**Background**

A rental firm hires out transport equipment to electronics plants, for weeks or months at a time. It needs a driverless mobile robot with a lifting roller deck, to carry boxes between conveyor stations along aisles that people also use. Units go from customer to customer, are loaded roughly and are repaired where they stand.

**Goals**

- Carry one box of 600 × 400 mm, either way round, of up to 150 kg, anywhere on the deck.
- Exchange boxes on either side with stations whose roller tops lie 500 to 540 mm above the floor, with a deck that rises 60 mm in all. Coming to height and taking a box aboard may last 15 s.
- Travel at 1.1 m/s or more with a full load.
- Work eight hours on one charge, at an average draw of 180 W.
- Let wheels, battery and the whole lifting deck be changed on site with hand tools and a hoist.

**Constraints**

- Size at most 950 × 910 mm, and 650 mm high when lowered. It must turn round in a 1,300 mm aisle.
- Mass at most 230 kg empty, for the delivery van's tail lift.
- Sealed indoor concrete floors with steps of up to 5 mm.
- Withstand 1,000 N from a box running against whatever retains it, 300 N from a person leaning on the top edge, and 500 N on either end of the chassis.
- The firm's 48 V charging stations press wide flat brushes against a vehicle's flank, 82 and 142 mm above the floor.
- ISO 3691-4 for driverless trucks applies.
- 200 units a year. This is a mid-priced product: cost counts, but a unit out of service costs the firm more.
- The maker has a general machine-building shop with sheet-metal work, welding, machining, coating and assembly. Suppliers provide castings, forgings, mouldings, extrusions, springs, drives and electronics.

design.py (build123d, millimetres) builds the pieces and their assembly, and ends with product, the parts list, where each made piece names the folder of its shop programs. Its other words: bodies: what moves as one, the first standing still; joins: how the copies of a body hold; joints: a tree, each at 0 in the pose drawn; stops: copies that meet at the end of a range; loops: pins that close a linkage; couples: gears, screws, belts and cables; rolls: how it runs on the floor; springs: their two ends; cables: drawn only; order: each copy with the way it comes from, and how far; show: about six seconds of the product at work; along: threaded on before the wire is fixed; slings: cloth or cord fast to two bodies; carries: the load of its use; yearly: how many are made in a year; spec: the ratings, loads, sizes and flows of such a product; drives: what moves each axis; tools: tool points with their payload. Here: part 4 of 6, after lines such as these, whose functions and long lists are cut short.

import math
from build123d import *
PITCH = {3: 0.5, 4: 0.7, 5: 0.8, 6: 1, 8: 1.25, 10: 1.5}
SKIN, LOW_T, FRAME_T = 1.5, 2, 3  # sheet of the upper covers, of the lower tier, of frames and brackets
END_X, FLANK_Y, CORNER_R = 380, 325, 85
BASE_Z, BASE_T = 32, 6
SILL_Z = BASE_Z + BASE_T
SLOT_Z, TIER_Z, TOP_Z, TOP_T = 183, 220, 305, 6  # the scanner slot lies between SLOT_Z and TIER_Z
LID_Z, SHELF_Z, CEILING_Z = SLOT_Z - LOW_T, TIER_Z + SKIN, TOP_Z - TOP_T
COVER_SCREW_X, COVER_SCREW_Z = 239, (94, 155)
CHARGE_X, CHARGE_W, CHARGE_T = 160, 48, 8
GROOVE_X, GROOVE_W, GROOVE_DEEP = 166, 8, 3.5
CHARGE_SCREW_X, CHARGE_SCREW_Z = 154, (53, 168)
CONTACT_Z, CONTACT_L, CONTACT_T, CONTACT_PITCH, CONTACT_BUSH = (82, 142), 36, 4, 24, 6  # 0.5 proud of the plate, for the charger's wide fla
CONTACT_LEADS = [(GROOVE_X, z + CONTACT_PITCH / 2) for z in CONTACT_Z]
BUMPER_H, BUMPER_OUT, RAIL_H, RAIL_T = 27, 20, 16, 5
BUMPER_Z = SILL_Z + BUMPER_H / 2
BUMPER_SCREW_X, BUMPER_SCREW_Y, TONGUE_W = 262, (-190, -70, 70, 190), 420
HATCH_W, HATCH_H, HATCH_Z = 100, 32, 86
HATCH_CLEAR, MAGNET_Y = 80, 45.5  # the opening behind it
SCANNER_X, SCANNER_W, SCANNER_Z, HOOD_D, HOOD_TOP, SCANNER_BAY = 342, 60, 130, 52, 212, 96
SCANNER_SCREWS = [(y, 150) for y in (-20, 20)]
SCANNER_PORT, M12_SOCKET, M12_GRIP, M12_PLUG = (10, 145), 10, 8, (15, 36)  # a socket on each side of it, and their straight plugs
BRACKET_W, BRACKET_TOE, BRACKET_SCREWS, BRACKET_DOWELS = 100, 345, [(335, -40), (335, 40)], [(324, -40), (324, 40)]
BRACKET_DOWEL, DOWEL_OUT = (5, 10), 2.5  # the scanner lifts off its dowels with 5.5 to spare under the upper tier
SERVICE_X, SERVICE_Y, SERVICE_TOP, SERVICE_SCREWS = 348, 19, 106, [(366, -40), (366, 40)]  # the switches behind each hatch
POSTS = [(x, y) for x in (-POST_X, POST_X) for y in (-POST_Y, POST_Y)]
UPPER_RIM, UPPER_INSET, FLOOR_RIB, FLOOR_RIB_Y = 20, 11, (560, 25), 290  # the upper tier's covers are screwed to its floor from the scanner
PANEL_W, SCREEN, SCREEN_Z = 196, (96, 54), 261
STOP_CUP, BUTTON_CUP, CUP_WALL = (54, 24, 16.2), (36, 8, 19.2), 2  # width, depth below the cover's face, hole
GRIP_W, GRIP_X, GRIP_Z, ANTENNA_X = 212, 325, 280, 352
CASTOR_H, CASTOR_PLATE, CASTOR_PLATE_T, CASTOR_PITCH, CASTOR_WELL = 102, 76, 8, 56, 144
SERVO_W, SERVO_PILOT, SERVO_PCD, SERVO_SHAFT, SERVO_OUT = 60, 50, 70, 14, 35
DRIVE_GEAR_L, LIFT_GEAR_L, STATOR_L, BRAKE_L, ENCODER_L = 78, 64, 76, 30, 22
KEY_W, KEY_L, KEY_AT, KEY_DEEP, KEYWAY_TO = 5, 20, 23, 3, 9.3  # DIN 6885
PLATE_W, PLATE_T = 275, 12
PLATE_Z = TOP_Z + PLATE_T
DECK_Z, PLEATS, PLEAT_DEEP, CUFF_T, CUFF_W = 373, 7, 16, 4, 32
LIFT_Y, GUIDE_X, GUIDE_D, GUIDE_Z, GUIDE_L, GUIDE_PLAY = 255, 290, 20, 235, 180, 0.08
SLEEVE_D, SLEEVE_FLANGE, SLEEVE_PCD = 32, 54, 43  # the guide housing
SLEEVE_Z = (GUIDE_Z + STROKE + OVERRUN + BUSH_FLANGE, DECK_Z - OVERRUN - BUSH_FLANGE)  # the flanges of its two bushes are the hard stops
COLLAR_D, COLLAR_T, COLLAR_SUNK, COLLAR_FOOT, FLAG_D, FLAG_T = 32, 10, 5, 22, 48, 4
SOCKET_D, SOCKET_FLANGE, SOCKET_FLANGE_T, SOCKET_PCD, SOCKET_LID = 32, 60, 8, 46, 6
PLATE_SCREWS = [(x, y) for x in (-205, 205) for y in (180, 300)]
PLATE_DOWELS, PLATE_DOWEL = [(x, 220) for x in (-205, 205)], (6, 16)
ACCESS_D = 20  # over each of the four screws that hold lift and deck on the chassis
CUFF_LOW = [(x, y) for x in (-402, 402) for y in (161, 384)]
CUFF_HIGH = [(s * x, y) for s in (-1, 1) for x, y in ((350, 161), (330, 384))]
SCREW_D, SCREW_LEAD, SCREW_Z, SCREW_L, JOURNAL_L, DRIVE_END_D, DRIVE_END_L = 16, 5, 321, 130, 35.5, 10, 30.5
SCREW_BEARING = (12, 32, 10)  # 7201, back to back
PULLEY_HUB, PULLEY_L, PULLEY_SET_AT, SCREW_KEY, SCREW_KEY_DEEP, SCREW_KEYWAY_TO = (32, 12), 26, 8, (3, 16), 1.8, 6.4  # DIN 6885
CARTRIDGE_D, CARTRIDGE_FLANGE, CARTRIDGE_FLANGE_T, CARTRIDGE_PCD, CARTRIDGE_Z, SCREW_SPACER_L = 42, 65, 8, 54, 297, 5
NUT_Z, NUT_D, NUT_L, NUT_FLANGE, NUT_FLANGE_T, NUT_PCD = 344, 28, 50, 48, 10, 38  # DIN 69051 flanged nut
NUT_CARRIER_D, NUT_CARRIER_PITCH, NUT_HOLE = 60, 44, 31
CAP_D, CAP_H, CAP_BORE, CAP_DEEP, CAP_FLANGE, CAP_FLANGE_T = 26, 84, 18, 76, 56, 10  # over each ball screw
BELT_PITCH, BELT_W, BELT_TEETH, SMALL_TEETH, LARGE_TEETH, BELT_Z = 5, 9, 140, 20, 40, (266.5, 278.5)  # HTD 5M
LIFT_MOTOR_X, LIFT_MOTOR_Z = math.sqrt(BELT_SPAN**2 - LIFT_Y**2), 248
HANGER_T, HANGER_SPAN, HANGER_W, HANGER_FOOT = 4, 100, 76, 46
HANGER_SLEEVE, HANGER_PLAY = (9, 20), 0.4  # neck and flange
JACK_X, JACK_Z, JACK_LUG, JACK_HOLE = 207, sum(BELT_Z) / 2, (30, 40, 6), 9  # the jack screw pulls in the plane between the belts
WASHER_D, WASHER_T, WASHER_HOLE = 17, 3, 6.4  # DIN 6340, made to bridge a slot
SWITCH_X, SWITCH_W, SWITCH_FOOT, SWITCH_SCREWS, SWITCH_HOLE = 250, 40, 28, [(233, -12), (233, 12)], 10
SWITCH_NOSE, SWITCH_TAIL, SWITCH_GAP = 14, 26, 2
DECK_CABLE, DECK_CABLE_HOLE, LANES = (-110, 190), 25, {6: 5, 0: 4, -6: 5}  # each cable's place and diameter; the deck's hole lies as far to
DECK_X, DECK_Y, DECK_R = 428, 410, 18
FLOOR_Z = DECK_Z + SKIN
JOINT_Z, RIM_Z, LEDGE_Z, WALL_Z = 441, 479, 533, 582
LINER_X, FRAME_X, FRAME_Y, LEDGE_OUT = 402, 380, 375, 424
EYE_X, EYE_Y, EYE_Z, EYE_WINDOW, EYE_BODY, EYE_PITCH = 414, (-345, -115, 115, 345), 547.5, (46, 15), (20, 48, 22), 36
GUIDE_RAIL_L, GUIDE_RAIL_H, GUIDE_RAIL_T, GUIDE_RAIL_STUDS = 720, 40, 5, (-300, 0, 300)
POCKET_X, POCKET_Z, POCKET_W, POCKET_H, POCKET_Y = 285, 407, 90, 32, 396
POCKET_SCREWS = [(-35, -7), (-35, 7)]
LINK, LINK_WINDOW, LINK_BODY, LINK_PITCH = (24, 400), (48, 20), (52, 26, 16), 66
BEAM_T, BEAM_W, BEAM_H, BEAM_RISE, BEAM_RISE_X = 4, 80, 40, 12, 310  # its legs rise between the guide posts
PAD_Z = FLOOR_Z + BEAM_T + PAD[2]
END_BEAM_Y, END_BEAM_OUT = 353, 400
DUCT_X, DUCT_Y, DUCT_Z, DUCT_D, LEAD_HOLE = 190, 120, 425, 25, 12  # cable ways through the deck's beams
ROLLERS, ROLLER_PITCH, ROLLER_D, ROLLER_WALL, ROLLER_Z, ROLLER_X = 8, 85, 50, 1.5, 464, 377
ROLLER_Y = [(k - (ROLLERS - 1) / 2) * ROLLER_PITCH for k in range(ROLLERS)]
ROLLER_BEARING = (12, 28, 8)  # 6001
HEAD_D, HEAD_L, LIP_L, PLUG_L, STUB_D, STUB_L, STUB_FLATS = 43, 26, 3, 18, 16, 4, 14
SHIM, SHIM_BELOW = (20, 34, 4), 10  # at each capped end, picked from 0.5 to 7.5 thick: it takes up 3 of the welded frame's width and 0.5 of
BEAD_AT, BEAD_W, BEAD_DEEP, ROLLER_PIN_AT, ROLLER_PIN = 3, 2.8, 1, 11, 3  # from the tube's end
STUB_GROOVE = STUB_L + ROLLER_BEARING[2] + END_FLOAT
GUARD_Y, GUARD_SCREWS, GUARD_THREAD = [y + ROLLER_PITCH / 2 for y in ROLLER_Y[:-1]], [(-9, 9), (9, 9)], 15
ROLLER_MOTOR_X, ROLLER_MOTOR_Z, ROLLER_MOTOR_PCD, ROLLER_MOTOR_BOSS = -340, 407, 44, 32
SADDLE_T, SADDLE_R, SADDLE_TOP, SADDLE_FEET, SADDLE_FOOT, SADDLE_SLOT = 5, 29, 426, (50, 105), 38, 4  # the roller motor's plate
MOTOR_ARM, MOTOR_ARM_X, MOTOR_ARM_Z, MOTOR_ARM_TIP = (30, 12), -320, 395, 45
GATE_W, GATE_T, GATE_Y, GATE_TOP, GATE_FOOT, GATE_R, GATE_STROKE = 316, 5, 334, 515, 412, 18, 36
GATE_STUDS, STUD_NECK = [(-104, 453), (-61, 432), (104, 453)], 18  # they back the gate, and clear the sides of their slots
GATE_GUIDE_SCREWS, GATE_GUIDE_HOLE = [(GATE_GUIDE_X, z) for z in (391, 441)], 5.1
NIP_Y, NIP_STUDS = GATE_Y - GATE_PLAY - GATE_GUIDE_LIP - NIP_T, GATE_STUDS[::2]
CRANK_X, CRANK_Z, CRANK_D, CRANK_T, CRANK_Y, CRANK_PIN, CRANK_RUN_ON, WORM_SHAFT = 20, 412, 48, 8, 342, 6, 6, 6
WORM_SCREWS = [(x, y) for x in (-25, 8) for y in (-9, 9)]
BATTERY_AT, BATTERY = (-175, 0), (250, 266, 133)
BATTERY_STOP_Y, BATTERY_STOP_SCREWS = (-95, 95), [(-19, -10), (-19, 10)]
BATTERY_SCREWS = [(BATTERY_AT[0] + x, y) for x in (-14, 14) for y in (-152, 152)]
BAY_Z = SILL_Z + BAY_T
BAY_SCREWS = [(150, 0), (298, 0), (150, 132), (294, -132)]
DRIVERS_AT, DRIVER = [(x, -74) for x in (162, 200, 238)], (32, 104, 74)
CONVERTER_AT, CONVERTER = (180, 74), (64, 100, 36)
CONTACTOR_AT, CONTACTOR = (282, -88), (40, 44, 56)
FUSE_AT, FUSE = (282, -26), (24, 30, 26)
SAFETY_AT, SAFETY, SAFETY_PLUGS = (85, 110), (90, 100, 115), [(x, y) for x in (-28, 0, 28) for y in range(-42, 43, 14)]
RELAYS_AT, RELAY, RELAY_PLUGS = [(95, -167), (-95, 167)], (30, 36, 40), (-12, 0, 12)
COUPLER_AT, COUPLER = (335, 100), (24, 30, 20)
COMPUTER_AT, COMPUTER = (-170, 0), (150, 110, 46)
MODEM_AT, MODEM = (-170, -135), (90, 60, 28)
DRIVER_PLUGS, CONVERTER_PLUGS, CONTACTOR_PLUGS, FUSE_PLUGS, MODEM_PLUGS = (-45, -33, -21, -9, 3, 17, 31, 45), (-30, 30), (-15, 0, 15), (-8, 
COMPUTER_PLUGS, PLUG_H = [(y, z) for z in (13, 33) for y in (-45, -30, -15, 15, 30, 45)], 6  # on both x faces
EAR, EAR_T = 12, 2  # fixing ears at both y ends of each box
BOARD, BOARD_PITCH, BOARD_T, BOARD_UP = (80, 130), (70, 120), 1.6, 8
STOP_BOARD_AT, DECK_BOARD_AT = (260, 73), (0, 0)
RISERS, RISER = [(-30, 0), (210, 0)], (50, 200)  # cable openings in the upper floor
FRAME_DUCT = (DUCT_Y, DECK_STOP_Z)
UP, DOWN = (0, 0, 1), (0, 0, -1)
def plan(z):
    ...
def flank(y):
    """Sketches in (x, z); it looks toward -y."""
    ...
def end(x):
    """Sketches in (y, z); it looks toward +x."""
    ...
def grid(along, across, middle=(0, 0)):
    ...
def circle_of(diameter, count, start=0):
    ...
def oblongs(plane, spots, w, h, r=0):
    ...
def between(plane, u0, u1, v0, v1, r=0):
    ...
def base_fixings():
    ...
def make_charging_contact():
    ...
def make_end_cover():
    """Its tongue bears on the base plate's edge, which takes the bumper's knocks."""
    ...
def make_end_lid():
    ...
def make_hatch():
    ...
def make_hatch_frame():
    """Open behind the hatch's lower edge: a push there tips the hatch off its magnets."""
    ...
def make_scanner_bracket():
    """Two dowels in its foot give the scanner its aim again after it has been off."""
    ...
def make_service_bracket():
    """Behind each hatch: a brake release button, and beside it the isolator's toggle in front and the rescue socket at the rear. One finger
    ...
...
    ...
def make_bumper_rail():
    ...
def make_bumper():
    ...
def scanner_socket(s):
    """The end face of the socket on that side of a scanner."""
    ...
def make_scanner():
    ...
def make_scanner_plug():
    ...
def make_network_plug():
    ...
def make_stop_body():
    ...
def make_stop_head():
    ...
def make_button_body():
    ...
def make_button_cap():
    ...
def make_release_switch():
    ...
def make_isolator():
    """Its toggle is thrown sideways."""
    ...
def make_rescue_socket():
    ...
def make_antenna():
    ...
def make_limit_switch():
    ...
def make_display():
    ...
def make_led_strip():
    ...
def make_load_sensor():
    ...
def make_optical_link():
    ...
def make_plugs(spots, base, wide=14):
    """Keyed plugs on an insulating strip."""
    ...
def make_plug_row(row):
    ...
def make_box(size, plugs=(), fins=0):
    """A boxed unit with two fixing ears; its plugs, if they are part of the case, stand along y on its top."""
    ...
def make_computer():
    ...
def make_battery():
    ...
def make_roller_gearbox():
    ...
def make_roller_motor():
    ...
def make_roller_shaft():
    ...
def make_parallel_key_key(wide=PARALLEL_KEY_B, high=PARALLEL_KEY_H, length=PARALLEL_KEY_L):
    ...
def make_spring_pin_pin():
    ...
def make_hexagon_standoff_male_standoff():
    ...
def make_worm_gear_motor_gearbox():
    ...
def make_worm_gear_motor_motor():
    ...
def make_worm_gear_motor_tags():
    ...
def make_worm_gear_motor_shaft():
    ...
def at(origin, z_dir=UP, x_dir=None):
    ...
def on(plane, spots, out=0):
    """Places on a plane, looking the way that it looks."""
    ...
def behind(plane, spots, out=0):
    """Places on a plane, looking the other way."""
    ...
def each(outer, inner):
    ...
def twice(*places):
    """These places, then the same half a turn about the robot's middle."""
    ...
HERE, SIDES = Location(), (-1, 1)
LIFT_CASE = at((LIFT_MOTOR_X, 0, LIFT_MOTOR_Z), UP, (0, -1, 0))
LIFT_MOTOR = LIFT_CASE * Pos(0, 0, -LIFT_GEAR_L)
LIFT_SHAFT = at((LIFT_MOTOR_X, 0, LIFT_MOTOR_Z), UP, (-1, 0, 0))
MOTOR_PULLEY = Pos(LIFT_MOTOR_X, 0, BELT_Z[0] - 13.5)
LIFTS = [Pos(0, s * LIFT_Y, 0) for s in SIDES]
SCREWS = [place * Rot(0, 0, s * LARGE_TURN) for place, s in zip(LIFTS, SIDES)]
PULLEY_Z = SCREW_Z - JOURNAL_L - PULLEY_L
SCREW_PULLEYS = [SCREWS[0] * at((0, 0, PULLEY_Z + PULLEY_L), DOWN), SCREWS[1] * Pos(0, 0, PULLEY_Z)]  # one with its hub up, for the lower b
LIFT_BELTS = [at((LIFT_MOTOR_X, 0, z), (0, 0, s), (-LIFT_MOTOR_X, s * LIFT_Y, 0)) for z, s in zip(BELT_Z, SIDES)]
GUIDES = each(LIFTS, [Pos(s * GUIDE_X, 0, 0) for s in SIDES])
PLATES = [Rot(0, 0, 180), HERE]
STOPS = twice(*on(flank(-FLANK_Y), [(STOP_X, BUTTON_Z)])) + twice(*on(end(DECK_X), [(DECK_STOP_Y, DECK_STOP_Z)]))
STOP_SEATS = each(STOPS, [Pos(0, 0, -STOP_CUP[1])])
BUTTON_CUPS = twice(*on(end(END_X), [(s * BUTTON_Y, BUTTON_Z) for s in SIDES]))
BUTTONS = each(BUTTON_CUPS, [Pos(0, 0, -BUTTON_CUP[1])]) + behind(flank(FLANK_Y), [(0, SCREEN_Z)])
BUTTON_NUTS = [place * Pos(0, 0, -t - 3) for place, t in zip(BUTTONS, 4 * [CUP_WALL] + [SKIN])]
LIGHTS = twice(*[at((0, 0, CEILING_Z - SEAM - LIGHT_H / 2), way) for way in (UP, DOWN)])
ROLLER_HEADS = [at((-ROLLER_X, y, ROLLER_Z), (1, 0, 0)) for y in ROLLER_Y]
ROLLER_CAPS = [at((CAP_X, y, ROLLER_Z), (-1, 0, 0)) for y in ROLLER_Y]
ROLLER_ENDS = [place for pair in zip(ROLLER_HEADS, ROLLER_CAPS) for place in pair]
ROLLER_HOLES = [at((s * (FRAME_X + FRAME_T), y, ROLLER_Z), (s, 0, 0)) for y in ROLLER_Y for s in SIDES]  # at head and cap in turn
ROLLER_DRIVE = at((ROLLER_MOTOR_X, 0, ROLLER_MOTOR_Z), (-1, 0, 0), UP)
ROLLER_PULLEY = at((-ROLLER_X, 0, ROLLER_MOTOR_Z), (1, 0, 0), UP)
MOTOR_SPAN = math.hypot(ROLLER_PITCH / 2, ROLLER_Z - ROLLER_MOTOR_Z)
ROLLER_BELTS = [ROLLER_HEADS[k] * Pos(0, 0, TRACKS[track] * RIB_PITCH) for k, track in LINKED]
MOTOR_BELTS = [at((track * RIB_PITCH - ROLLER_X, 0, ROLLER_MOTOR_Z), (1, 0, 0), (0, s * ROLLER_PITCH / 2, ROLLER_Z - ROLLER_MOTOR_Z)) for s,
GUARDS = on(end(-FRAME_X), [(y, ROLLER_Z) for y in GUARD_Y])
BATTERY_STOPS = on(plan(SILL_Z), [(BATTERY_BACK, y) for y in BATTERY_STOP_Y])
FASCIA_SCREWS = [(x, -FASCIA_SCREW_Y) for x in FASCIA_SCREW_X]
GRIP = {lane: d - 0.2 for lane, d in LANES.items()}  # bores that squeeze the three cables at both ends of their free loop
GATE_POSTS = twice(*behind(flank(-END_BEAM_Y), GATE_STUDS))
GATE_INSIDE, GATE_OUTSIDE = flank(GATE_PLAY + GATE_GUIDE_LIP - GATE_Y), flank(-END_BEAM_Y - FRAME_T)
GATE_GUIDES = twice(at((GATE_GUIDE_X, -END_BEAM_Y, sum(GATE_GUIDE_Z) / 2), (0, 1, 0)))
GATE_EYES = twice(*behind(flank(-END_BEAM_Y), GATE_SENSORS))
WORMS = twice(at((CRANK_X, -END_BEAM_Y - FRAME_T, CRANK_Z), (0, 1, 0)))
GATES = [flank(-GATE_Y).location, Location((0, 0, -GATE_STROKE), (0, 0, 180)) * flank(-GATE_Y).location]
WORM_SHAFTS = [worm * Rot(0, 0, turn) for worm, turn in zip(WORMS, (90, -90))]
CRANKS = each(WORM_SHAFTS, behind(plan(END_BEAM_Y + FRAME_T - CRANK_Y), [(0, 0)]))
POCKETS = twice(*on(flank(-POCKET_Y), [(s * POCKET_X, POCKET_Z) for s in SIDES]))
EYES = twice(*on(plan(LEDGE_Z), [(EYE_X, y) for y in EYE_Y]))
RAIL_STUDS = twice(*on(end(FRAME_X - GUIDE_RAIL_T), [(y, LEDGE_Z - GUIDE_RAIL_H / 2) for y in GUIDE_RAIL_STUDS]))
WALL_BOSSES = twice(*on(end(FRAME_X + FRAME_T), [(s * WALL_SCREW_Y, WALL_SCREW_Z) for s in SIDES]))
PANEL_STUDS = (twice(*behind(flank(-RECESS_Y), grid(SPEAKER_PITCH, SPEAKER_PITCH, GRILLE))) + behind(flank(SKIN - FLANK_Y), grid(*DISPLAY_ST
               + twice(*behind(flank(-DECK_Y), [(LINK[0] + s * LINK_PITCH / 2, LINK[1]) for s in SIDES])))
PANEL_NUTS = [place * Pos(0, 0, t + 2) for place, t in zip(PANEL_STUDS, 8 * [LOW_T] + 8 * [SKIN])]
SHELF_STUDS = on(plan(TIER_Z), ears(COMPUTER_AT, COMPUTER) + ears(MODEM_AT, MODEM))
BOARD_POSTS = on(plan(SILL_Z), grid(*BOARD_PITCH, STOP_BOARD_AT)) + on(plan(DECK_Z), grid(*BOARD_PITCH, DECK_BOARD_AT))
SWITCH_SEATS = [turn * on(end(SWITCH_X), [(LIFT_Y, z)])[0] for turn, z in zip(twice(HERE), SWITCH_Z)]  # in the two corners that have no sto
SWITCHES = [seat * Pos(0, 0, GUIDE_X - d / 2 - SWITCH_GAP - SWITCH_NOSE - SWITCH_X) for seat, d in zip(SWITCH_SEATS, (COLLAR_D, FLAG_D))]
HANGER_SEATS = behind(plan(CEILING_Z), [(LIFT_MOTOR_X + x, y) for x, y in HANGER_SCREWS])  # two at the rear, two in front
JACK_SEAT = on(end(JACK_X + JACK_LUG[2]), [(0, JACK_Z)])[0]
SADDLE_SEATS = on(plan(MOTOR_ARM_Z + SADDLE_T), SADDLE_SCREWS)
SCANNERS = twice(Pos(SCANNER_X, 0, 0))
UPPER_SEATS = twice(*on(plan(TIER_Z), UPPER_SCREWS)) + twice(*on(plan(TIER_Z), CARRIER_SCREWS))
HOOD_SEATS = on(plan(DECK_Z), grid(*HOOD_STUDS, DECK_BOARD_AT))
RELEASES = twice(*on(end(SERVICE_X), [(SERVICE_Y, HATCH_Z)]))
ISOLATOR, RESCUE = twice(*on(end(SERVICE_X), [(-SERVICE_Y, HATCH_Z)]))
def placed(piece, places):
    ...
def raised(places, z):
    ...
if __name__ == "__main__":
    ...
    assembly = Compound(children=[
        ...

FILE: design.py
        *placed(make_charging_contact(), twice(*on(flank(-FLANK_Y), [(GROOVE_X, z) for z in CONTACT_Z], CHARGE_T - GROOVE_DEEP))),  # Charging contact
        *placed(make_cap_screw(4, 8), twice(*behind(flank(-FLANK_Y), [(GROOVE_X, z + s * CONTACT_PITCH / 2) for z in CONTACT_Z for s in SIDES]))),  # Contact screw
        *placed(make_rod(CONTACT_BUSH, CHARGE_T - GROOVE_DEEP, 4.3), twice(*on(flank(-FLANK_Y), CONTACT_LEADS))),  # Contact bush
        *placed(make_insert(), twice(*behind(flank(-FLANK_Y), [(CHARGE_SCREW_X, CHARGE_SCREW_Z[1])]))),  # Charging plate insert
        *placed(make_cap_screw(4, 6), twice(*behind(flank(LOW_T - FLANK_Y), [(CHARGE_SCREW_X, CHARGE_SCREW_Z[1])]))),  # Charging plate screw
        *placed(make_end_cover(), twice(HERE)),  # End cover
        *placed(make_end_lid(), twice(HERE)),  # End lid
        *placed(make_hatch_frame(), twice(*on(end(END_X - 2 * LOW_T), [(0, HATCH_Z)]))),  # Hatch frame
        *placed(make_rod(6, 3), twice(*behind(end(END_X - LOW_T), [(s * MAGNET_Y, HATCH_Z) for s in SIDES]))),  # Hatch magnet
        *placed(make_hatch(), twice(*on(end(END_X - LOW_T), [(0, HATCH_Z)]))),  # Hatch
        *placed(make_button_screw(4, 6), twice(*[at((COVER_SCREW_X, s * FLANK_Y, z), (0, s, 0)) for s in SIDES for z in COVER_SCREW_Z])),  # End cover screw
        *placed(make_bumper_rail(), twice(HERE)),  # Bumper rail
        *placed(make_bumper(), twice(HERE)),  # Bumper
        *placed(make_button_screw(4, 6), twice(*[at((BUMPER_SCREW_X, s * (FLANK_Y - LOW_T), BUMPER_Z), (0, -s, 0)) for s in SIDES], *behind(end(END_X - LOW_T), [(y, BUMPER_Z) for y in BUMPER_SCREW_Y]))),  # Bumper screw
        *placed(make_scanner_bracket(), twice(HERE)),  # Scanner bracket
        *placed(make_scanner(), SCANNERS),  # Scanner
        *placed(make_scanner_plug(), each(SCANNERS, [scanner_socket(1).location])),  # Scanner plug
        *placed(make_network_plug(), each(SCANNERS, [scanner_socket(-1).location])),  # Network plug
        *placed(make_cap_screw(4, 8), twice(*behind(end(SCANNER_X - SCANNER_W / 2 - FRAME_T), SCANNER_SCREWS))),  # Scanner screw
        *placed(make_cap_screw(5, 8), twice(*on(plan(SILL_Z + FRAME_T), BRACKET_SCREWS + SERVICE_SCREWS))),  # Bracket screw
        *placed(make_dowel(*BRACKET_DOWEL), twice(*on(plan(SILL_Z - DOWEL_OUT), BRACKET_DOWELS))),  # Bracket dowel
        *placed(make_service_bracket(), twice(HERE)),  # Service bracket
        *placed(make_release_switch(), RELEASES),  # Brake release switch
        ISOLATOR * make_isolator(),  # Isolator-1
        RESCUE * make_rescue_socket(),  # Rescue socket-1
        *placed(make_nut(19, 22, 3), raised([RELEASES[0], ISOLATOR, RELEASES[1], RESCUE], FRAME_T)),  # Service nut

        HERE * make_battery_tray(),  # Battery tray-1
        Pos(*BATTERY_AT, SILL_Z + LOW_T) * make_battery(),  # Battery-1
        HERE * make_battery_strap(),  # Battery strap-1
        *placed(make_cap_screw(6, 10), on(plan(SILL_Z + 2 * LOW_T), BATTERY_SCREWS)),  # Battery screw
        *placed(make_battery_stop(), BATTERY_STOPS),  # Battery stop
        *placed(make_cap_screw(5, 8), each(BATTERY_STOPS, on(plan(FRAME_T), BATTERY_STOP_SCREWS))),  # Battery stop screw
        HERE * make_electronics_plate(),  # Electronics plate-1
        *placed(make_cap_screw(5, 10), on(plan(BAY_Z), BAY_SCREWS)),  # Bay screw
        *placed(make_box(DRIVER, fins=7), on(plan(BAY_Z), DRIVERS_AT)),  # Servo driver
        *placed(make_plug_row(DRIVER_PLUGS), on(plan(BAY_Z + DRIVER[2]), DRIVERS_AT)),  # Driver plugs
        Pos(*CONVERTER_AT, BAY_Z) * make_box(CONVERTER, fins=4),  # Converter-1
        Pos(*CONVERTER_AT, BAY_Z + CONVERTER[2]) * make_plug_row(CONVERTER_PLUGS),  # Converter plugs-1

        Pos(*CONTACTOR_AT, BAY_Z) * make_box(CONTACTOR, CONTACTOR_PLUGS),  # Contactor-1
        Pos(*FUSE_AT, BAY_Z) * make_box(FUSE, FUSE_PLUGS),  # Main fuse-1
        Pos(*SAFETY_AT, SILL_Z) * make_box(SAFETY),  # Safety controller-1
        Pos(*SAFETY_AT, SILL_Z + SAFETY[2]) * make_plugs(SAFETY_PLUGS, oblongs(plan(0), [(0, 0)], SAFETY[0] - 12, SAFETY[1] - 2, 1)),  # Safety plugs-1
        *placed(make_box(RELAY, RELAY_PLUGS), on(plan(SILL_Z), RELAYS_AT)),  # Charge relay
        Pos(*COUPLER_AT, SILL_Z) * make_box(COUPLER, FUSE_PLUGS),  # Loom coupler-1
        *placed(make_cap_screw(4, 6), on(plan(BAY_Z + EAR_T), bay_fixings()) + on(plan(SILL_Z + EAR_T), base_fixings())),  # Unit screw
        *placed(make_rod(4.2, BOARD_UP, 3), BOARD_POSTS),  # Board standoff
        Pos(*STOP_BOARD_AT, SILL_Z + BOARD_UP) * make_stop_board(),  # Stop board-1
        Pos(*DECK_BOARD_AT, DECK_Z + BOARD_UP) * make_deck_board(),  # Deck board-1
        *placed(make_button_screw(3, 6), raised(BOARD_POSTS, BOARD_UP + BOARD_T)),  # Board screw

        HERE * make_upper_floor(),  # Upper floor-1
        *placed(make_floor_rib(), twice(Pos(0, FLOOR_RIB_Y, SHELF_Z))),  # Floor rib
        *placed(make_edge_trim(), on(plan(SHELF_Z), RISERS)),  # Edge trim
        *placed(make_neck(), twice(HERE)),  # Neck
        *placed(make_upper_wall(), twice(HERE)),  # Upper wall
        *placed(make_upper_rim(), twice(HERE)),  # Upper rim
        *placed(make_panel_carrier(), twice(HERE)),  # Panel carrier
        *placed(make_clinch_nut(4), raised(UPPER_SEATS, 2 * SKIN)),  # Upper nut
        *placed(make_button_screw(4, 6), each(UPPER_SEATS, behind(plan(0), [(0, 0)]))),  # Upper screw
        *placed(make_grip_pocket(), twice(HERE)),  # Grip pocket
        *placed(make_stop_cup(), STOPS),  # Stop cup
        *placed(make_button_cup(), BUTTON_CUPS),  # Button cup
        HERE * make_display_panel(),  # Display panel-1
        Rot(0, 0, 180) * make_switch_panel(),  # Switch panel-1
        on(flank(2 * SKIN - FLANK_Y), [(0, SCREEN_Z)])[0] * make_display(),  # Display-1
        *placed(make_rod(3, 10), PANEL_STUDS),  # Panel stud
        *placed(make_nut(3), PANEL_NUTS),  # Panel nut
        *placed(make_corner_light(), LIGHTS),  # Corner light
        *placed(make_led_strip(), LIGHTS),  # LED strip
        *placed(make_stop_body(), STOP_SEATS),  # Stop button
        *placed(make_stop_head(), STOP_SEATS),  # Stop button head
        *placed(make_nut(16, 19, 4), raised(STOP_SEATS, -CUP_WALL - 4)),  # Stop button nut
        *placed(make_button_body(), BUTTONS),  # Push button
        *placed(make_button_cap(), BUTTONS),  # Push button cap
        *placed(make_nut(19, 22, 3), BUTTON_NUTS),  # Push button nut
        *placed(make_antenna(), twice(Pos(ANTENNA_X, 0, GRIP_Z))),  # Antenna
        *placed(make_nut(12), twice(Pos(ANTENNA_X, 0, GRIP_Z - SKIN - NUT_SIZE[12][1]))),  # Antenna nut
        Pos(*COMPUTER_AT, SHELF_Z) * make_computer(),  # Computer-1
        *placed(make_plugs(COMPUTER_PLUGS, between(plan(0), -52, 52, 7, 39, 1), 12), each([Pos(*COMPUTER_AT, SHELF_Z)], twice(end(COMPUTER[0] / 2).location))),  # Computer plugs
        Pos(*MODEM_AT, SHELF_Z) * make_box(MODEM, MODEM_PLUGS),  # Modem-1
        *placed(make_rod(4, 10), SHELF_STUDS),  # Shelf stud
        *placed(make_nut(4), raised(SHELF_STUDS, SKIN + EAR_T)),  # Shelf nut

        *placed(make_lift_plate(), PLATES),  # Lift plate
        *placed(make_button_screw(8, 16), each(PLATES, behind(plan(CEILING_Z), PLATE_SCREWS))),  # Lift plate screw
        *placed(make_dowel(*PLATE_DOWEL), each(PLATES, on(plan(CEILING_Z), PLATE_DOWELS))),  # Plate dowel
        Pos(*DECK_CABLE, PLATE_Z) * make_grommet(DECK_CABLE_HOLE, PLATE_T, GRIP),  # Plate grommet-1
        *placed(make_guide_housing(), raised(GUIDES, TOP_Z)),  # Guide housing
        *placed(make_flanged_bush(GUIDE_PLAY), each(GUIDES, [at((0, 0, z), way) for z, way in zip(SLEEVE_Z, (DOWN, UP))])),  # Guide bush
        *placed(make_cap_screw(5, 16), each(GUIDES, behind(plan(SLEEVE_Z[0]), circle_of(SLEEVE_PCD, 4, 45)))),  # Guide housing screw
        *placed(make_guide_post(), raised(GUIDES, GUIDE_Z)),  # Guide post
        *placed(make_stop_collar(), raised(GUIDES[1:], GUIDE_Z - COLLAR_T)),  # Stop collar
        GUIDES[0] * Pos(0, 0, GUIDE_Z - COLLAR_T) * make_switch_collar(),  # Switch collar-1
        *placed(make_button_screw(8, 20), each(GUIDES, behind(plan(GUIDE_Z - COLLAR_T + COLLAR_SUNK), [(0, 0)]))),  # Collar screw
        *placed(make_screw_cartridge(), raised(LIFTS, PLATE_Z)),  # Screw cartridge
        *placed(make_cap_screw(5, 20), each(LIFTS, behind(plan(TOP_Z), circle_of(CARTRIDGE_PCD, 4)))),  # Cartridge screw
        *placed(make_ring(SCREW_BEARING, True), each(LIFTS, [Pos(0, 0, SCREW_Z - k * SCREW_BEARING[2]) for k in (2, 1)])),  # Screw bearing outer
        *placed(make_ring(SCREW_BEARING, False), each(LIFTS, [Pos(0, 0, SCREW_Z - k * SCREW_BEARING[2]) for k in (2, 1)])),  # Screw bearing inner
        *placed(make_bore_circlip(), raised(LIFTS, SCREW_Z + 0.05)),  # Cartridge circlip
        *placed(make_ball_screw(), raised(SCREWS, SCREW_Z)),  # Ball screw
        *placed(make_ball_nut(), raised(LIFTS, NUT_Z)),  # Ball nut
        *placed(make_screw_spacer(), raised(LIFTS, SCREW_Z - 2 * SCREW_BEARING[2] - SCREW_SPACER_L)),  # Screw spacer
        *placed(make_nut(12, 19, 8), raised(LIFTS, SCREW_Z - 2 * SCREW_BEARING[2] - SCREW_SPACER_L - 8)),  # Lock nut
        *placed(make_nut_carrier(), raised(LIFTS, NUT_Z)),  # Nut carrier
        *placed(make_cap_screw(5, 20), each(LIFTS, behind(plan(NUT_Z - NUT_FLANGE_T), circle_of(NUT_PCD, 4, 45)))),  # Ball nut screw
        *placed(make_timing_pulley(LARGE_TEETH, DRIVE_END_D, *PULLEY_HUB, BELT_W + 2, PULLEY_SET_AT, SCREW_KEY[0], SCREW_KEYWAY_TO), SCREW_PULLEYS),  # Screw pulley
        *placed(make_parallel_key_key(SCREW_KEY[0], *SCREW_KEY), each(SCREWS, [at((DRIVE_END_D / 2 - SCREW_KEY_DEEP, 0, PULLEY_Z + PULLEY_L / 2), (1, 0, 0), UP)])),  # Pulley key
        *placed(make_shaft_circlip(9.6, 1.8, 3.3, 1), raised(SCREWS, PULLEY_Z - 1.05)),  # Pulley circlip
        MOTOR_PULLEY * make_timing_pulley(SMALL_TEETH, SERVO_SHAFT, 25, 6, 24, 3, KEY_W, -KEYWAY_TO),  # Motor pulley-1
        *placed(make_set_screw(4, 10), each(SCREW_PULLEYS, on(end(DRIVE_END_D / 2 - SCREW_KEY_DEEP + SCREW_KEY[0] + 10), [(0, PULLEY_SET_AT)]))),  # Screw pulley set screw
        MOTOR_PULLEY * on(end(SERVO_SHAFT / 2 + 5), [(0, 3)])[0] * make_set_screw(4, 5),  # Motor pulley set screw-1
        *placed(make_lift_belt(), LIFT_BELTS),  # Lift belt
        Pos(LIFT_MOTOR_X, 0, LIFT_MOTOR_Z) * make_motor_hanger(),  # Motor hanger-1
        behind(end(LIFT_MOTOR_X + HANGER_SPAN / 2 - HANGER_T), [(0, JACK_Z)])[0] * make_clinch_nut(6),  # Hanger nut-1
        *placed(make_hanger_sleeve(), each(HANGER_SEATS[:2], [Rot(180, 0, 0)])),  # Hanger sleeve
        *placed(make_rod(WASHER_D, WASHER_T, WASHER_HOLE), raised(HANGER_SEATS[2:], HANGER_T) + [JACK_SEAT]),  # Hanger washer
        *placed(make_cap_screw(6, 16), raised(raised(HANGER_SEATS[:2], HANGER_PLAY) + HANGER_SEATS[2:], HANGER_T + WASHER_T)),  # Hanger screw
        JACK_SEAT * Pos(0, 0, WASHER_T) * make_cap_screw(6, 80),  # Jack screw-1
        LIFT_CASE * make_gearbox(LIFT_GEAR_L),  # Lift gearbox-1
        LIFT_MOTOR * make_servo_stator(),  # Lift stator-1
        LIFT_MOTOR * make_servo_brake(),  # Lift brake-1
        LIFT_MOTOR * make_servo_encoder(),  # Lift encoder-1
        LIFT_MOTOR * make_servo_rotor(),  # Lift rotor-1
        LIFT_SHAFT * make_gearbox_shaft(LIFT_GEAR_L),  # Lift shaft-1
        *placed(make_button_screw(5, 12), each([LIFT_CASE], on(plan(HANGER_T), circle_of(SERVO_PCD, 4, 45)))),  # Lift motor screw
        *placed(make_switch_bracket(), twice(LIFTS[1])),  # Switch bracket
        *placed(make_cap_screw(4, 10), each(twice(LIFTS[1]), behind(plan(TOP_Z - FRAME_T), SWITCH_SCREWS))),  # Switch bracket screw
        *placed(make_limit_switch(), SWITCHES),  # Limit switch
        *placed(make_nut(8), each(SWITCH_SEATS, [Pos(0, 0, -NUT_SIZE[8][1]), Pos(0, 0, FRAME_T)])),  # Limit switch nut
        *placed(make_bellows(), PLATES),  # Bellows
        *placed(make_cuff(), each(PLATES, [Pos(0, 0, PLATE_Z), Pos(0, 0, DECK_Z - CUFF_T)])),  # Bellows cuff
        *placed(make_sunk_screw(4, 16), each(PLATES, behind(plan(TOP_Z), CUFF_LOW))),  # Lower cuff screw
        *placed(make_button_screw(4, 5), each(PLATES, on(plan(FLOOR_Z), CUFF_HIGH))),  # Upper cuff screw

        *placed(make_side_frame(), twice(HERE)),  # Side frame
        *placed(make_wall_boss(), WALL_BOSSES),  # Wall boss
        *placed(make_lift_beam(), each(PLATES, [Pos(0, LIFT_Y, FLOOR_Z)])),  # Lift beam
        *placed(make_post_pad(), raised(GUIDES, FLOOR_Z + BEAM_T)),  # Post pad
        *placed(make_end_beam(), twice(HERE)),  # End beam
        *placed(make_clinch_nut(4), each(POCKETS, behind(plan(END_BEAM_Y - POCKET_Y), POCKET_SCREWS))),  # Standoff nut
        *placed(make_clinch_nut(4), twice(*behind(plan(RIM_Z - SKIN - FRAME_T), FASCIA_SCREWS))),  # Fascia nut
        *placed(make_motor_arm(), [Location((MOTOR_ARM_X, 0, MOTOR_ARM_Z), (0, 0, turn)) for turn in (180, 0)]),  # Motor arm
        HERE * make_motor_plate(),  # Motor plate-1
        *placed(make_rod(WASHER_D, WASHER_T, WASHER_HOLE), SADDLE_SEATS),  # Motor plate washer
        *placed(make_cap_screw(6, 25), raised(SADDLE_SEATS, WASHER_T)),  # Motor plate screw
        *placed(make_post_socket(), raised(GUIDES, PAD_Z)),  # Post socket
        *placed(make_cap_screw(6, 16), each(GUIDES, on(plan(PAD_Z + SOCKET_FLANGE_T), circle_of(SOCKET_PCD, 4, 45)))),  # Socket screw
        *placed(make_button_screw(8, 20), raised(GUIDES, GUIDE_Z + GUIDE_L + SOCKET_LID)),  # Guide post screw
        *placed(make_screw_cap(), raised(LIFTS, FLOOR_Z + BEAM_T)),  # Screw cap
        *placed(make_cap_screw(6, 30), each(LIFTS, on(plan(FLOOR_Z + BEAM_T + CAP_FLANGE_T), circle_of(NUT_CARRIER_PITCH, 2)))),  # Nut carrier screw
        HERE * make_deck_floor(),  # Deck floor-1
        Pos(*DECK_BOARD_AT) * make_board_hood(),  # Board hood-1
        *placed(make_rod(4, 10), HOOD_SEATS),  # Hood stud
        *placed(make_nut(4), raised(HOOD_SEATS, 2 * SKIN)),  # Hood nut
        Pos(-DECK_CABLE[0], DECK_CABLE[1], FLOOR_Z) * make_grommet(DECK_CABLE_HOLE, SKIN, GRIP),  # Floor grommet-1
        *placed(make_grommet(ACCESS_D, SKIN + BEAM_T, {}), on(plan(FLOOR_Z + BEAM_T), POSTS)),  # Access plug
        *placed(make_grommet(DUCT_D, FRAME_T, {0: 19}), twice(*on(flank(-END_BEAM_Y - FRAME_T), [(s * DUCT_X, DUCT_Z) for s in SIDES]))),  # Beam grommet
        *placed(make_grommet(DUCT_D, FRAME_T, {0: 19}), twice(*on(end(FRAME_X + FRAME_T), [FRAME_DUCT]))),  # Frame grommet
        *placed(make_grommet(LEAD_HOLE, FRAME_T, {0: 8}), twice(Pos(EYE_X, 0, LEDGE_Z))),  # Ledge grommet
        *placed(make_skirt(), twice(HERE)),  # Skirt
        *placed(make_skirt_pocket(), POCKETS),  # Skirt pocket
        *placed(make_hexagon_standoff_male_standoff(), each(POCKETS, on(plan(END_BEAM_Y + FRAME_T - POCKET_Y), POCKET_SCREWS))),  # Skirt standoff
        *placed(make_button_screw(4, 8), each(POCKETS, on(plan(SKIN), POCKET_SCREWS))),  # Skirt screw
        *placed(make_optical_link(), twice(*on(flank(SKIN - DECK_Y), [LINK]))),  # Optical link
        *placed(make_wall(), twice(HERE)),  # Wall
        *placed(make_wall_liner(), twice(HERE)),  # Wall liner
        *placed(make_button_screw(4, 10), raised(WALL_BOSSES, DECK_X - FRAME_X - FRAME_T)),  # Wall screw
        *placed(make_load_sensor(), EYES),  # Load sensor
        *placed(make_button_screw(3, 25), each(EYES, on(plan(EYE_BODY[2]), [(0, s * EYE_PITCH / 2) for s in SIDES]))),  # Sensor screw
        *placed(make_fascia(), twice(HERE)),  # Fascia
        *placed(make_button_screw(4, 8), twice(*on(plan(RIM_Z), FASCIA_SCREWS))),  # Fascia screw
        *placed(make_guide_rail(), twice(*on(end(FRAME_X - GUIDE_RAIL_T), [(0, LEDGE_Z - GUIDE_RAIL_H / 2)]))),  # Guide rail
        *placed(make_rod(4, 15), RAIL_STUDS),  # Rail stud
        *placed(make_nut(4), raised(RAIL_STUDS, GUIDE_RAIL_T + FRAME_T)),  # Rail nut
        *placed(make_roller_tube(), raised(ROLLER_HEADS, HEAD_L + LIP_L)),  # Roller tube
        *placed(make_roller_head(), ROLLER_HEADS),  # Roller head
        *placed(make_roller_cap(), ROLLER_CAPS),  # Roller cap
        *placed(make_spring_pin_pin(), each(ROLLER_HEADS, on(end(ROLLER_D / 2 - 0.3), [(0, HEAD_L + LIP_L + ROLLER_PIN_AT)]))),  # Roller pin
        *placed(make_ring(ROLLER_BEARING, True), raised(ROLLER_ENDS, 1)),  # Roller bearing outer
        *placed(make_ring(ROLLER_BEARING, False), raised(ROLLER_ENDS, 1)),  # Roller bearing inner
        *placed(make_roller_stub(), raised(ROLLER_ENDS, ROLLER_X - FRAME_X)),  # Roller stub
        *placed(make_roller_shim(), on(end(FRAME_X - SHIM[2]), [(y, ROLLER_Z) for y in ROLLER_Y])),  # Roller shim
        *placed(make_shaft_circlip(11.5, 1.8, 3.3, 1), raised(ROLLER_ENDS, ROLLER_X - FRAME_X + STUB_GROOVE + 0.05)),  # Stub circlip
        *placed(make_cap_screw(6, 20), ROLLER_HOLES),  # Roller screw
        *placed(make_ribbed_belt(ROLLER_PITCH), ROLLER_BELTS),  # Roller belt
        *placed(make_ribbed_belt(MOTOR_SPAN), MOTOR_BELTS),  # Motor belt
        *placed(make_finger_guard(), GUARDS[:3] + GUARDS[4:]),  # Finger guard
        GUARDS[3] * make_middle_guard(),  # Middle guard-1
        *placed(make_button_screw(5, 16), each(GUARDS, behind(plan(-FRAME_T), GUARD_SCREWS))),  # Guard screw
        ROLLER_DRIVE * make_roller_gearbox(),  # Roller gearbox-1
        ROLLER_DRIVE * make_roller_motor(),  # Roller motor-1
        ROLLER_DRIVE * make_roller_shaft(),  # Roller shaft-1
        ROLLER_PULLEY * make_roller_pulley(),  # Roller pulley-1
        ROLLER_PULLEY * on(end(13), [(0, ROLLER_X + ROLLER_MOTOR_X - 9.5)])[0] * make_set_screw(4, 8),  # Roller pulley set screw-1
        *placed(make_button_screw(5, 12), each([ROLLER_DRIVE], on(plan(SADDLE_T), circle_of(ROLLER_MOTOR_PCD, 4, 45)))),  # Roller motor screw
        *placed(make_gate(), GATES),  # Gate
        *placed(make_gate_guide(), GATE_GUIDES),  # Gate guide
        *placed(make_gate_stud(), GATE_POSTS),  # Gate stud
        *placed(make_gate_spacer(), GATE_POSTS),  # Gate spacer
        *placed(make_nip_guard(), twice(flank(-NIP_Y).location)),  # Nip guard
        *placed(make_sunk_screw(5, 40), twice(*behind(flank(-NIP_Y), NIP_STUDS))),  # Nip guard screw
        *placed(make_button_screw(5, 35), twice(*behind(GATE_INSIDE, GATE_STUDS[1:2]), *on(GATE_OUTSIDE, GATE_GUIDE_SCREWS))),  # Gate screw
        *placed(make_lock_nut(), twice(*on(GATE_OUTSIDE, GATE_STUDS), *behind(GATE_INSIDE, GATE_GUIDE_SCREWS))),  # Gate nut
        *placed(make_limit_switch(), raised(GATE_EYES, END_BEAM_Y - GATE_Y - GATE_T - SWITCH_GAP - SWITCH_NOSE)),  # Gate sensor
        *placed(make_nut(8), each(GATE_EYES, [Pos(0, 0, -FRAME_T - NUT_SIZE[8][1]), HERE])),  # Gate sensor nut
        *placed(make_worm_gear_motor_gearbox(), WORMS),  # Gate gearbox
        *placed(make_worm_gear_motor_motor(), WORMS),  # Gate motor
        *placed(make_worm_gear_motor_tags(), WORMS),  # Gate motor tags
        *placed(make_worm_gear_motor_shaft(), WORM_SHAFTS),  # Gate shaft
        *placed(make_button_screw(3, 6), each(WORMS, on(plan(FRAME_T), WORM_SCREWS))),  # Gate motor screw
        *placed(make_gate_crank(), CRANKS),  # Gate crank
        *placed(make_rod(CRANK_PIN, 2 * CRANK_T), each(CRANKS, [Pos(-GATE_STROKE / 2, 0, -CRANK_T)])),  # Crank pin
        *placed(make_set_screw(4, 16), each(CRANKS, on(end(18.5), [(0, CRANK_T / 2)]))),  # Crank set screw
    ])


# The product

BLUE, DARK, ZINC, BRIGHT = "#0a93dc paint", "#25272b paint", "zinc steel", "stainless steel"
DC01, S235, FREE_STEEL, ALU, ALU_SHEET, POM = "steel DC01", "mild steel S235", "free-cutting steel 11SMnPb30", "aluminium 6061-T6", "aluminium 5052-H32", "acetal (POM)"
DRIVE_UNIT = "servo motor 48 V 400 W, 1.27 N m, 3000 rpm, with 24 V brake, encoder and planetary gearbox 20:1"
LIFT_UNIT = "servo motor 48 V 400 W, 1.27 N m, 3000 rpm, with 24 V brake, encoder and planetary gearbox 10:1"
CASTOR = "twin-wheel swivel castor 75 mm, antistatic polyurethane, tapped top plate, 200 kg"
BALL_SCREW = "ball screw and nut 16 x 5, thread 130 long, 13.5 kN"
THRUST_BEARING = "angular contact ball bearing 7201, 12 x 32 x 10"
BELLOWS = "folded bellows 858 x 277, coated fabric, 50 closed and 160 open, with two cuffs"
SAFETY_EDGE = "safety edge 27 x 20 on an aluminium rail, two channels, bent to R85"
BUSH = "flanged composite bush 20 x 23 x 16.5, flange 30"
SERVO_DRIVER = "servo driver 48 V, 12 A, 36 A peak, CANopen, two-channel safe torque off, quick-stop input, ready contact, brake output with its own supply, limit inputs, encoder output"
SAFETY_UNIT = "modular safety controller PL e, 24 V 9 W, 28 inputs with test pulses, 24 outputs, two-axis speed and ramp monitor, 21 coded plugs"
PROXIMITY = "inductive proximity switch M8, 24 V, range 4 mm on all metals"
DC_CONVERTER = "DC converter 48 V to 24 V, 10 A, 240 W, fused"
NAVIGATOR = "navigation computer 24 V 25 W, fanless, with CAN, Ethernet and I/O"
STOP_BUTTON = "emergency stop button 16 mm, one-piece body, 30 mm head, twist release, 2 NC"
PUSH_BUTTON = "stainless push button 19 mm, 24 V 5 A, 2 NO, with plug"
ROLLER_UNIT = "planetary gear motor 56 mm, 24 V, 60 rpm, 5 N m"
GATE_UNIT = "worm gear motor 24 V 30 rpm, 0.5 N m, 46 x 32, shaft 6 mm"


def made(material, finish, *names):
    return {name: {"folder": name.lower().replace(" ", "_"), "material": material, "finish": finish} for name in names}


def standard(size, *names, **more):
    return {name: {"bought": size, **more} for name in names}


def unit(name, material, finish, grams, *threads, **more):
    return {"bought": name, "material": material, "finish": finish, "grams": grams, **({"threads": list(threads)} if threads else {}), **more}


def thread(d, start, stop, male=False, pitch=None):
    return {"male": male, "d": d, "pitch": pitch or PITCH[d], "from": list(start), "to": list(stop)}


def taps(d, spots, z0, z1):
    return [thread(d, (x, y, z0), (x, y, z1)) for x, y in spots]


def stem(d, z0, z1, pitch=None):
    return thread(d, (0, 0, z0), (0, 0, z1), True, pitch)


def bored(d, z0, z1, pitch=None):
    return thread(d, (0, 0, z0), (0, 0, z1), False, pitch)

def servo(prefix, name, gearbox_grams):
    return {f"{prefix} gearbox": unit(name, "steel", "steel", gearbox_grams, *taps(5, circle_of(SERVO_PCD, 4, 45), 0, -14)),
            f"{prefix} stator": unit(name, "aluminium", "black anodised aluminium", 950), f"{prefix} brake": unit(name, "steel", "blackened steel", 400),
            f"{prefix} encoder": unit(name, "PA6", "black plastic", 80), f"{prefix} rotor": unit(name, "steel", "steel", 330), f"{prefix} shaft": unit(name, "steel", "steel", 100)}


pieces = {
    **made(S235, DARK, "Base plate", "Pivot lug", "Castor bridge", "Rocker arm", "Pivot tube", "Castor shelf", "Spring seat", "Scanner bracket", "Service bracket", "Battery stop", "Motor hanger", "Switch bracket"),
    **made(S235, DARK, "Post", "Post web", "Castor gusset", "Bridge lug"),
    **made(S235, BLUE, "Top plate", "Cover strap", "Cover boss", "Cover pin", "Stop cup", "Button cup", "Side frame", "Wall boss", "Lift beam", "Post pad", "End beam", "Motor plate", "Motor arm", "Jack lug"),
    **made(DC01, BLUE, "Side wall", "Wheel cover", "End cover", "End lid", "Hatch", "Hatch frame", "Upper floor", "Neck", "Upper wall", "Panel carrier", "Grip pocket",
           "Floor rib", "Upper rim", "Deck floor", "Skirt", "Skirt pocket", "Wall", "Wall liner", "Fascia"),
    **made(DC01, DARK, "Battery tray", "Battery strap", "Board hood"),
    **made(FREE_STEEL, ZINC, "Post spacer", "Spring post", "Screw spacer", "Hanger sleeve", "Stop collar", "Switch collar", "Roller stub", "Roller pulley", "Gate crank"),
    **made(S235, ZINC, "Roller shim"),
    **made("steel C45", "blackened steel", "Pivot pin", "Hub housing", "Screw cartridge", "Nut carrier", "Guide housing", "Post socket"),
    **made("spring steel", ZINC, "Rocker spring"),
    **made("alloy steel 42CrMo4", "blackened steel", "Axle"),
    **made("hardened shaft steel", "ground steel", "Guide post"),
    **made("cast iron", DARK, "Wheel core"),
    **made("TPU", "#a5202a plastic", "Tyre"),
    "Roller tube": {"folder": "roller_tube", "material": S235, "finish": ZINC, "set": True},
    **made(ALU, "aluminium", "Lift plate", "Gate", "Nip guard", "Guide rail", "Screw cap"),
    **made(ALU_SHEET, "aluminium", "Electronics plate"),
    **made(POM, "#1d1d21 plastic", "Charging plate", "Finger guard", "Middle guard"),
    **made(POM, "#8c9096 plastic", "Roller head", "Roller cap", "Gate guide", "Gate stud", "Gate spacer"),
    **made("phosphor bronze", "black nickel", "Charging contact"),
    **made("acrylic", "#e4e9ee plastic", "Corner light"),
    **made("acrylic", "#17171b plastic", "Display panel", "Switch panel"),
    **made("FR4", "green", "Stop board", "Deck board"),
    **standard("ISO4762 M4x6", "Charging plate screw", "Unit screw"), **standard("ISO10642 M4x16", "Lower cuff screw"),
    **standard("ISO4762 M4x8", "Scanner screw", "Contact screw"), **standard("ISO4762 M4x10", "Switch bracket screw"), **standard("ISO4762 M4x12", "Wheel cover screw"),
    **standard("ISO4762 M5x8", "Bracket screw", "Battery stop screw"), **standard("ISO4762 M5x10", "Bay screw"), **standard("ISO4762 M5x16", "Guide housing screw"),
    **standard("ISO4762 M5x20", "Ball nut screw", "Cartridge screw"), **standard("ISO4762 M5x30", "Hub screw"),
    **standard("ISO4762 M6x10", "Battery screw"), **standard("ISO4762 M6x20", "Roller screw"), **standard("ISO4762 M6x16", "Wheel screw", "Hanger screw", "Socket screw"),
    **standard("ISO4762 M6x30", "Nut carrier screw"), **standard("ISO4762 M8x20", "Castor screw"), **standard("ISO4762 M8x14", "Bridge screw"),
    **standard("ISO4762 M6x25", "Motor plate screw"), **standard("ISO4762 M6x80", "Jack screw"), **standard("ISO4762 M8x12", "Gusset screw"),
    **standard("ISO4762 M10x100", "Top screw"), **standard("ISO10642 M5x40", "Nip guard screw"),
    **standard("ISO7380 M3x6", "Board screw", "Gate motor screw"), **standard("ISO7380 M3x25", "Sensor screw"),
    **standard("ISO7380 M4x5", "Upper cuff screw"), **standard("ISO7380 M4x6", "Bumper screw", "Upper screw"), **standard("ISO7380 M4x6", "End cover screw", finish=BRIGHT),
    **standard("ISO7380 M4x8", "Fascia screw", "Skirt screw", finish=BRIGHT), **standard("ISO7380 M4x10", "Wall screw", finish=BRIGHT),
    **standard("ISO7380 M5x12", "Foot screw", "Lift motor screw", "Roller motor screw"), **standard("ISO7380 M5x16", "Guard screw"), **standard("ISO7380 M5x35", "Gate screw"),
    **standard("ISO7380 M8x16", "Lift plate screw"), **standard("ISO7380 M8x20", "Collar screw", "Guide post screw"), **standard("ISO7380 M8x40", "Spring post screw"), **standard("ISO7380 M10x20", "Post screw"),
    **standard("ISO4026 M4x5", "Motor pulley set screw"), **standard("ISO4026 M4x8", "Roller pulley set screw"),
    **standard("ISO4026 M4x10", "Screw pulley set screw"), **standard("ISO4026 M4x16", "Crank set screw"), **standard("ISO4026 M5x10", "Pivot set screw"),
    **standard("ISO4032 M3", "Panel nut"), **standard("ISO4032 M4", "Shelf nut", "Rail nut", "Hood nut"), **standard("ISO4035 M8x1", "Limit switch nut", "Gate sensor nut"), **standard("ISO4035 M12x1", "Antenna nut"),
    **standard("ISO7040 M5", "Gate nut"), **standard("CLINCH M4", "Standoff nut", "Fascia nut", "Upper nut"), **standard("CLINCH M5", "Foot nut"), **standard("CLINCH M6", "Hanger nut"),
    **standard("STUD M3x10", "Panel stud", finish=BLUE), **standard("STUD M4x10", "Shelf stud", "Hood stud"), **standard("STUD M4x15", "Rail stud"), **standard("STANDOFF M3x8", "Board standoff"),
    **standard("ISO2338 6x16", "Crank pin", "Plate dowel"), **standard("ISO2338 5x10", "Bracket dowel"), **standard("MAGNET 6x3", "Hatch magnet"), **standard("INSERT M4x4", "Charging plate insert"),
    **standard("BEARING 6205", "Hub bearing outer", "Hub bearing inner"), **standard("BEARING 6001", "Roller bearing outer", "Roller bearing inner"),
    **servo("Drive", DRIVE_UNIT, 1100), **servo("Lift", LIFT_UNIT, 900),
    "Key": unit("parallel key DIN6885 A 5 x 5 x 20, steel C45", "steel C45", "bright steel", 3.7),
    "Pulley key": unit("parallel key DIN6885 A 3 x 3 x 16, steel C45", "steel C45", "bright steel", 1.1),
    "Pivot bush": unit(BUSH, "mild steel strip with sintered bronze and PTFE lining", "tin-plated steel", 16),
    "Guide bush": unit("flanged polymer bush 20 x 23 x 16.5, flange 30, bore E10 when pressed in", "PA6-GF30", "#3a3c40 plastic", 3),
    "Roller pin": unit("slotted spring pin ISO 8752 3 x 10, heavy duty, 6.32 kN", "spring steel", "oiled spring steel", 0.33, flexible=True),
    **{name: unit("hardened clamping washer DIN 6340 M6, 17 x 3", "steel", "blackened steel", 4.6) for name in ("Hanger washer", "Motor plate washer")},
    "Contact bush": unit("brass spacer 6 x 4.3 x 4.5", "brass", "brass", 0.5),
    "Lock nut": unit("ball screw lock nut M12 x 1, 19 across flats, 8 high, with its locking screw", "steel", "blackened steel", 12, bored(12, 0, 8, 1)),
    "Pivot circlip": unit("shaft circlip DIN 471 20 x 1.2, groove 19 x 1.3", "spring steel", "blackened spring steel", 1.3, flexible=True),
    "Pulley circlip": unit("shaft circlip DIN 471 10 x 1, groove 9.6 x 1.1", "spring steel", "blackened spring steel", 0.4, flexible=True),
    "Stub circlip": unit("shaft circlip DIN 471 12 x 1, groove 11.5 x 1.1", "spring steel", "blackened spring steel", 0.5, flexible=True),
    "Axle circlip": unit("shaft circlip DIN 471 25 x 1.2, groove 23.9 x 1.3", "spring steel", "blackened spring steel", 1.8, flexible=True),
    "Cartridge circlip": unit("bore circlip DIN 472 32 x 1.2, groove 33.7 x 1.3", "spring steel", "blackened spring steel", 2.3, flexible=True),
    "Rocker buffer": unit("rubber stop buffer 20 x 10 with M6 stud", "rubber", "black rubber", 8, stem(6, 0, -BASE_T)),
    **{f"{name} grommet": unit(f"push-in grommet, bore {bore}, for a {hole} mm hole in {t} mm sheet", "rubber", "black rubber", hole // 6, flexible=True)
       for name, hole, bore, t in (("Wall", LEAD_HOLE, 8, LOW_T), ("Frame", DUCT_D, 19, FRAME_T), ("Beam", DUCT_D, 19, FRAME_T), ("Ledge", LEAD_HOLE, 8, FRAME_T))},
    **{f"{name} grommet": unit(f"slit strain-relief grommet for three cables, for a {DECK_CABLE_HOLE} mm hole in {t} mm", "rubber", "black rubber", grams, flexible=True)
       for name, t, grams in (("Plate", PLATE_T, 9), ("Floor", SKIN, 4))},
    "Access plug": unit(f"blind grommet for a {ACCESS_D} mm hole", "rubber", "black rubber", 4, flexible=True),
    "Edge trim": unit(f"U edge trim for {SKIN} mm sheet, cut to length", "rubber", "black rubber", 8, flexible=True),
    "Castor plate": unit(CASTOR, "steel", ZINC, 480, *taps(8, grid(CASTOR_PITCH, CASTOR_PITCH), CASTOR_H, CASTOR_H - CASTOR_PLATE_T)),
    "Castor fork": unit(CASTOR, "steel", ZINC, 380), "Castor hub": unit(CASTOR, "steel", ZINC, 250), "Castor tread": unit(CASTOR, "polyurethane", "#8f1822 plastic", 110),
    "Speaker": unit("sealed loudspeaker 58 x 58 x 18, 8 ohm, 3 W", "steel", "black plastic", 60),
    "Service port": unit("snap-in USB panel socket", "PA6", "black plastic", 8),
    "Bumper rail": unit(SAFETY_EDGE, "aluminium", "aluminium", 190, *[thread(4, (BUMPER_SCREW_X, s * FLANK_Y, BUMPER_Z), (BUMPER_SCREW_X, s * (FLANK_Y + RAIL_T), BUMPER_Z)) for s in SIDES],
                        *[thread(4, (END_X, y, BUMPER_Z), (END_X + RAIL_T, y, BUMPER_Z)) for y in BUMPER_SCREW_Y]),
    "Bumper": unit(SAFETY_EDGE, "rubber EPDM", "#2b2b30 rubber", 280),
    "Scanner": unit("safety laser scanner 270 degrees, 24 V 4 W, Ethernet, two OSSD outputs, four field select inputs, two M12 sockets", "PC", "#101012 plastic", 250,
                    *[thread(4, (-SCANNER_W / 2, y, z), (8 - SCANNER_W / 2, y, z)) for y, z in SCANNER_SCREWS],
                    *[thread(12, scanner_socket(s).origin, scanner_socket(s).offset(-M12_GRIP - 1).origin, s > 0, 1) for s in SIDES]),
    "Scanner plug": unit("moulded straight cable plug M12 A, 8 sockets, 30 V 2 A", "TPU", "black plastic", 15, bored(12, -M12_GRIP, 1, 1)),
    "Network plug": unit("moulded straight cable plug M12 D, 4 pins, shielded", "TPU", "green plastic", 15, stem(12, 0, -M12_GRIP, 1)),
    "Battery": unit("lithium nickel-manganese-cobalt battery pack 48 V 50 Ah, 60 A, with grip, two coded plugs, fuses, protection, thermistors, on-off input and a diode inlet that wakes it", "ABS", "#30343a plastic", 16000),
    "Servo driver": unit(SERVO_DRIVER, "aluminium", "black anodised aluminium", 320), "Driver plugs": unit(SERVO_DRIVER, "PA6", "green plastic", 10),
    "Converter": unit(DC_CONVERTER, "aluminium", "aluminium", 415), "Converter plugs": unit(DC_CONVERTER, "PA6", "green plastic", 5),
    "Contactor": unit("DC contactor 80 A with precharge and mirror contact, coil 24 V 3 W", "PA6-GF30", "black plastic", 190),
    "Safety controller": unit(SAFETY_UNIT, "PC", "#e0c020 plastic", 650), "Safety plugs": unit(SAFETY_UNIT, "PA6", "black plastic", 40),
    "Charge relay": unit("DC power relay 60 V 50 A, coil 24 V 3 W", "PA6-GF30", "black plastic", 90),
    "Loom coupler": unit("14-way plug coupler on a foot", "PA6", "black plastic", 20),
    "Isolator": unit("battery isolator 100 A 60 V, 19 mm bush, toggle lever", "PA6-GF30", "#c02020 plastic", 70, stem(19, 0, 9, 1)),
    "Brake release switch": unit("latching push button 19 mm, 24 V 3 A, 2 NO and 1 NC", "PA6", "black plastic", 25, stem(19, 0, 9, 1)),
    "Rescue socket": unit("keyed four-pole panel socket 19 mm, 60 V 10 A", "PA6", "black plastic", 15, stem(19, 0, 9, 1)),
    "Main fuse": unit("fuse 60 A 58 V in its holder", "PA6-GF30", "#d8b020 plastic", 40),
    "Computer": unit(NAVIGATOR, "aluminium", "grey anodised aluminium", 870), "Computer plugs": unit(NAVIGATOR, "PA6", "green plastic", 15),
    "Modem": unit("5G modem 24 V 6 W", "aluminium", "black anodised aluminium", 200),
    "Antenna": unit("5G puck antenna, M12 stud", "ABS", "#0d2038 plastic", 30, stem(12, 0, -12, 1)),
    "Display": unit("touch display 4.3 inch, 24 V 2 W", "glass", "#23262e plastic", 130),
    "LED strip": unit("flexible RGB LED strip 24 V 2 W, self-adhesive", "PET", "white plastic", 5),
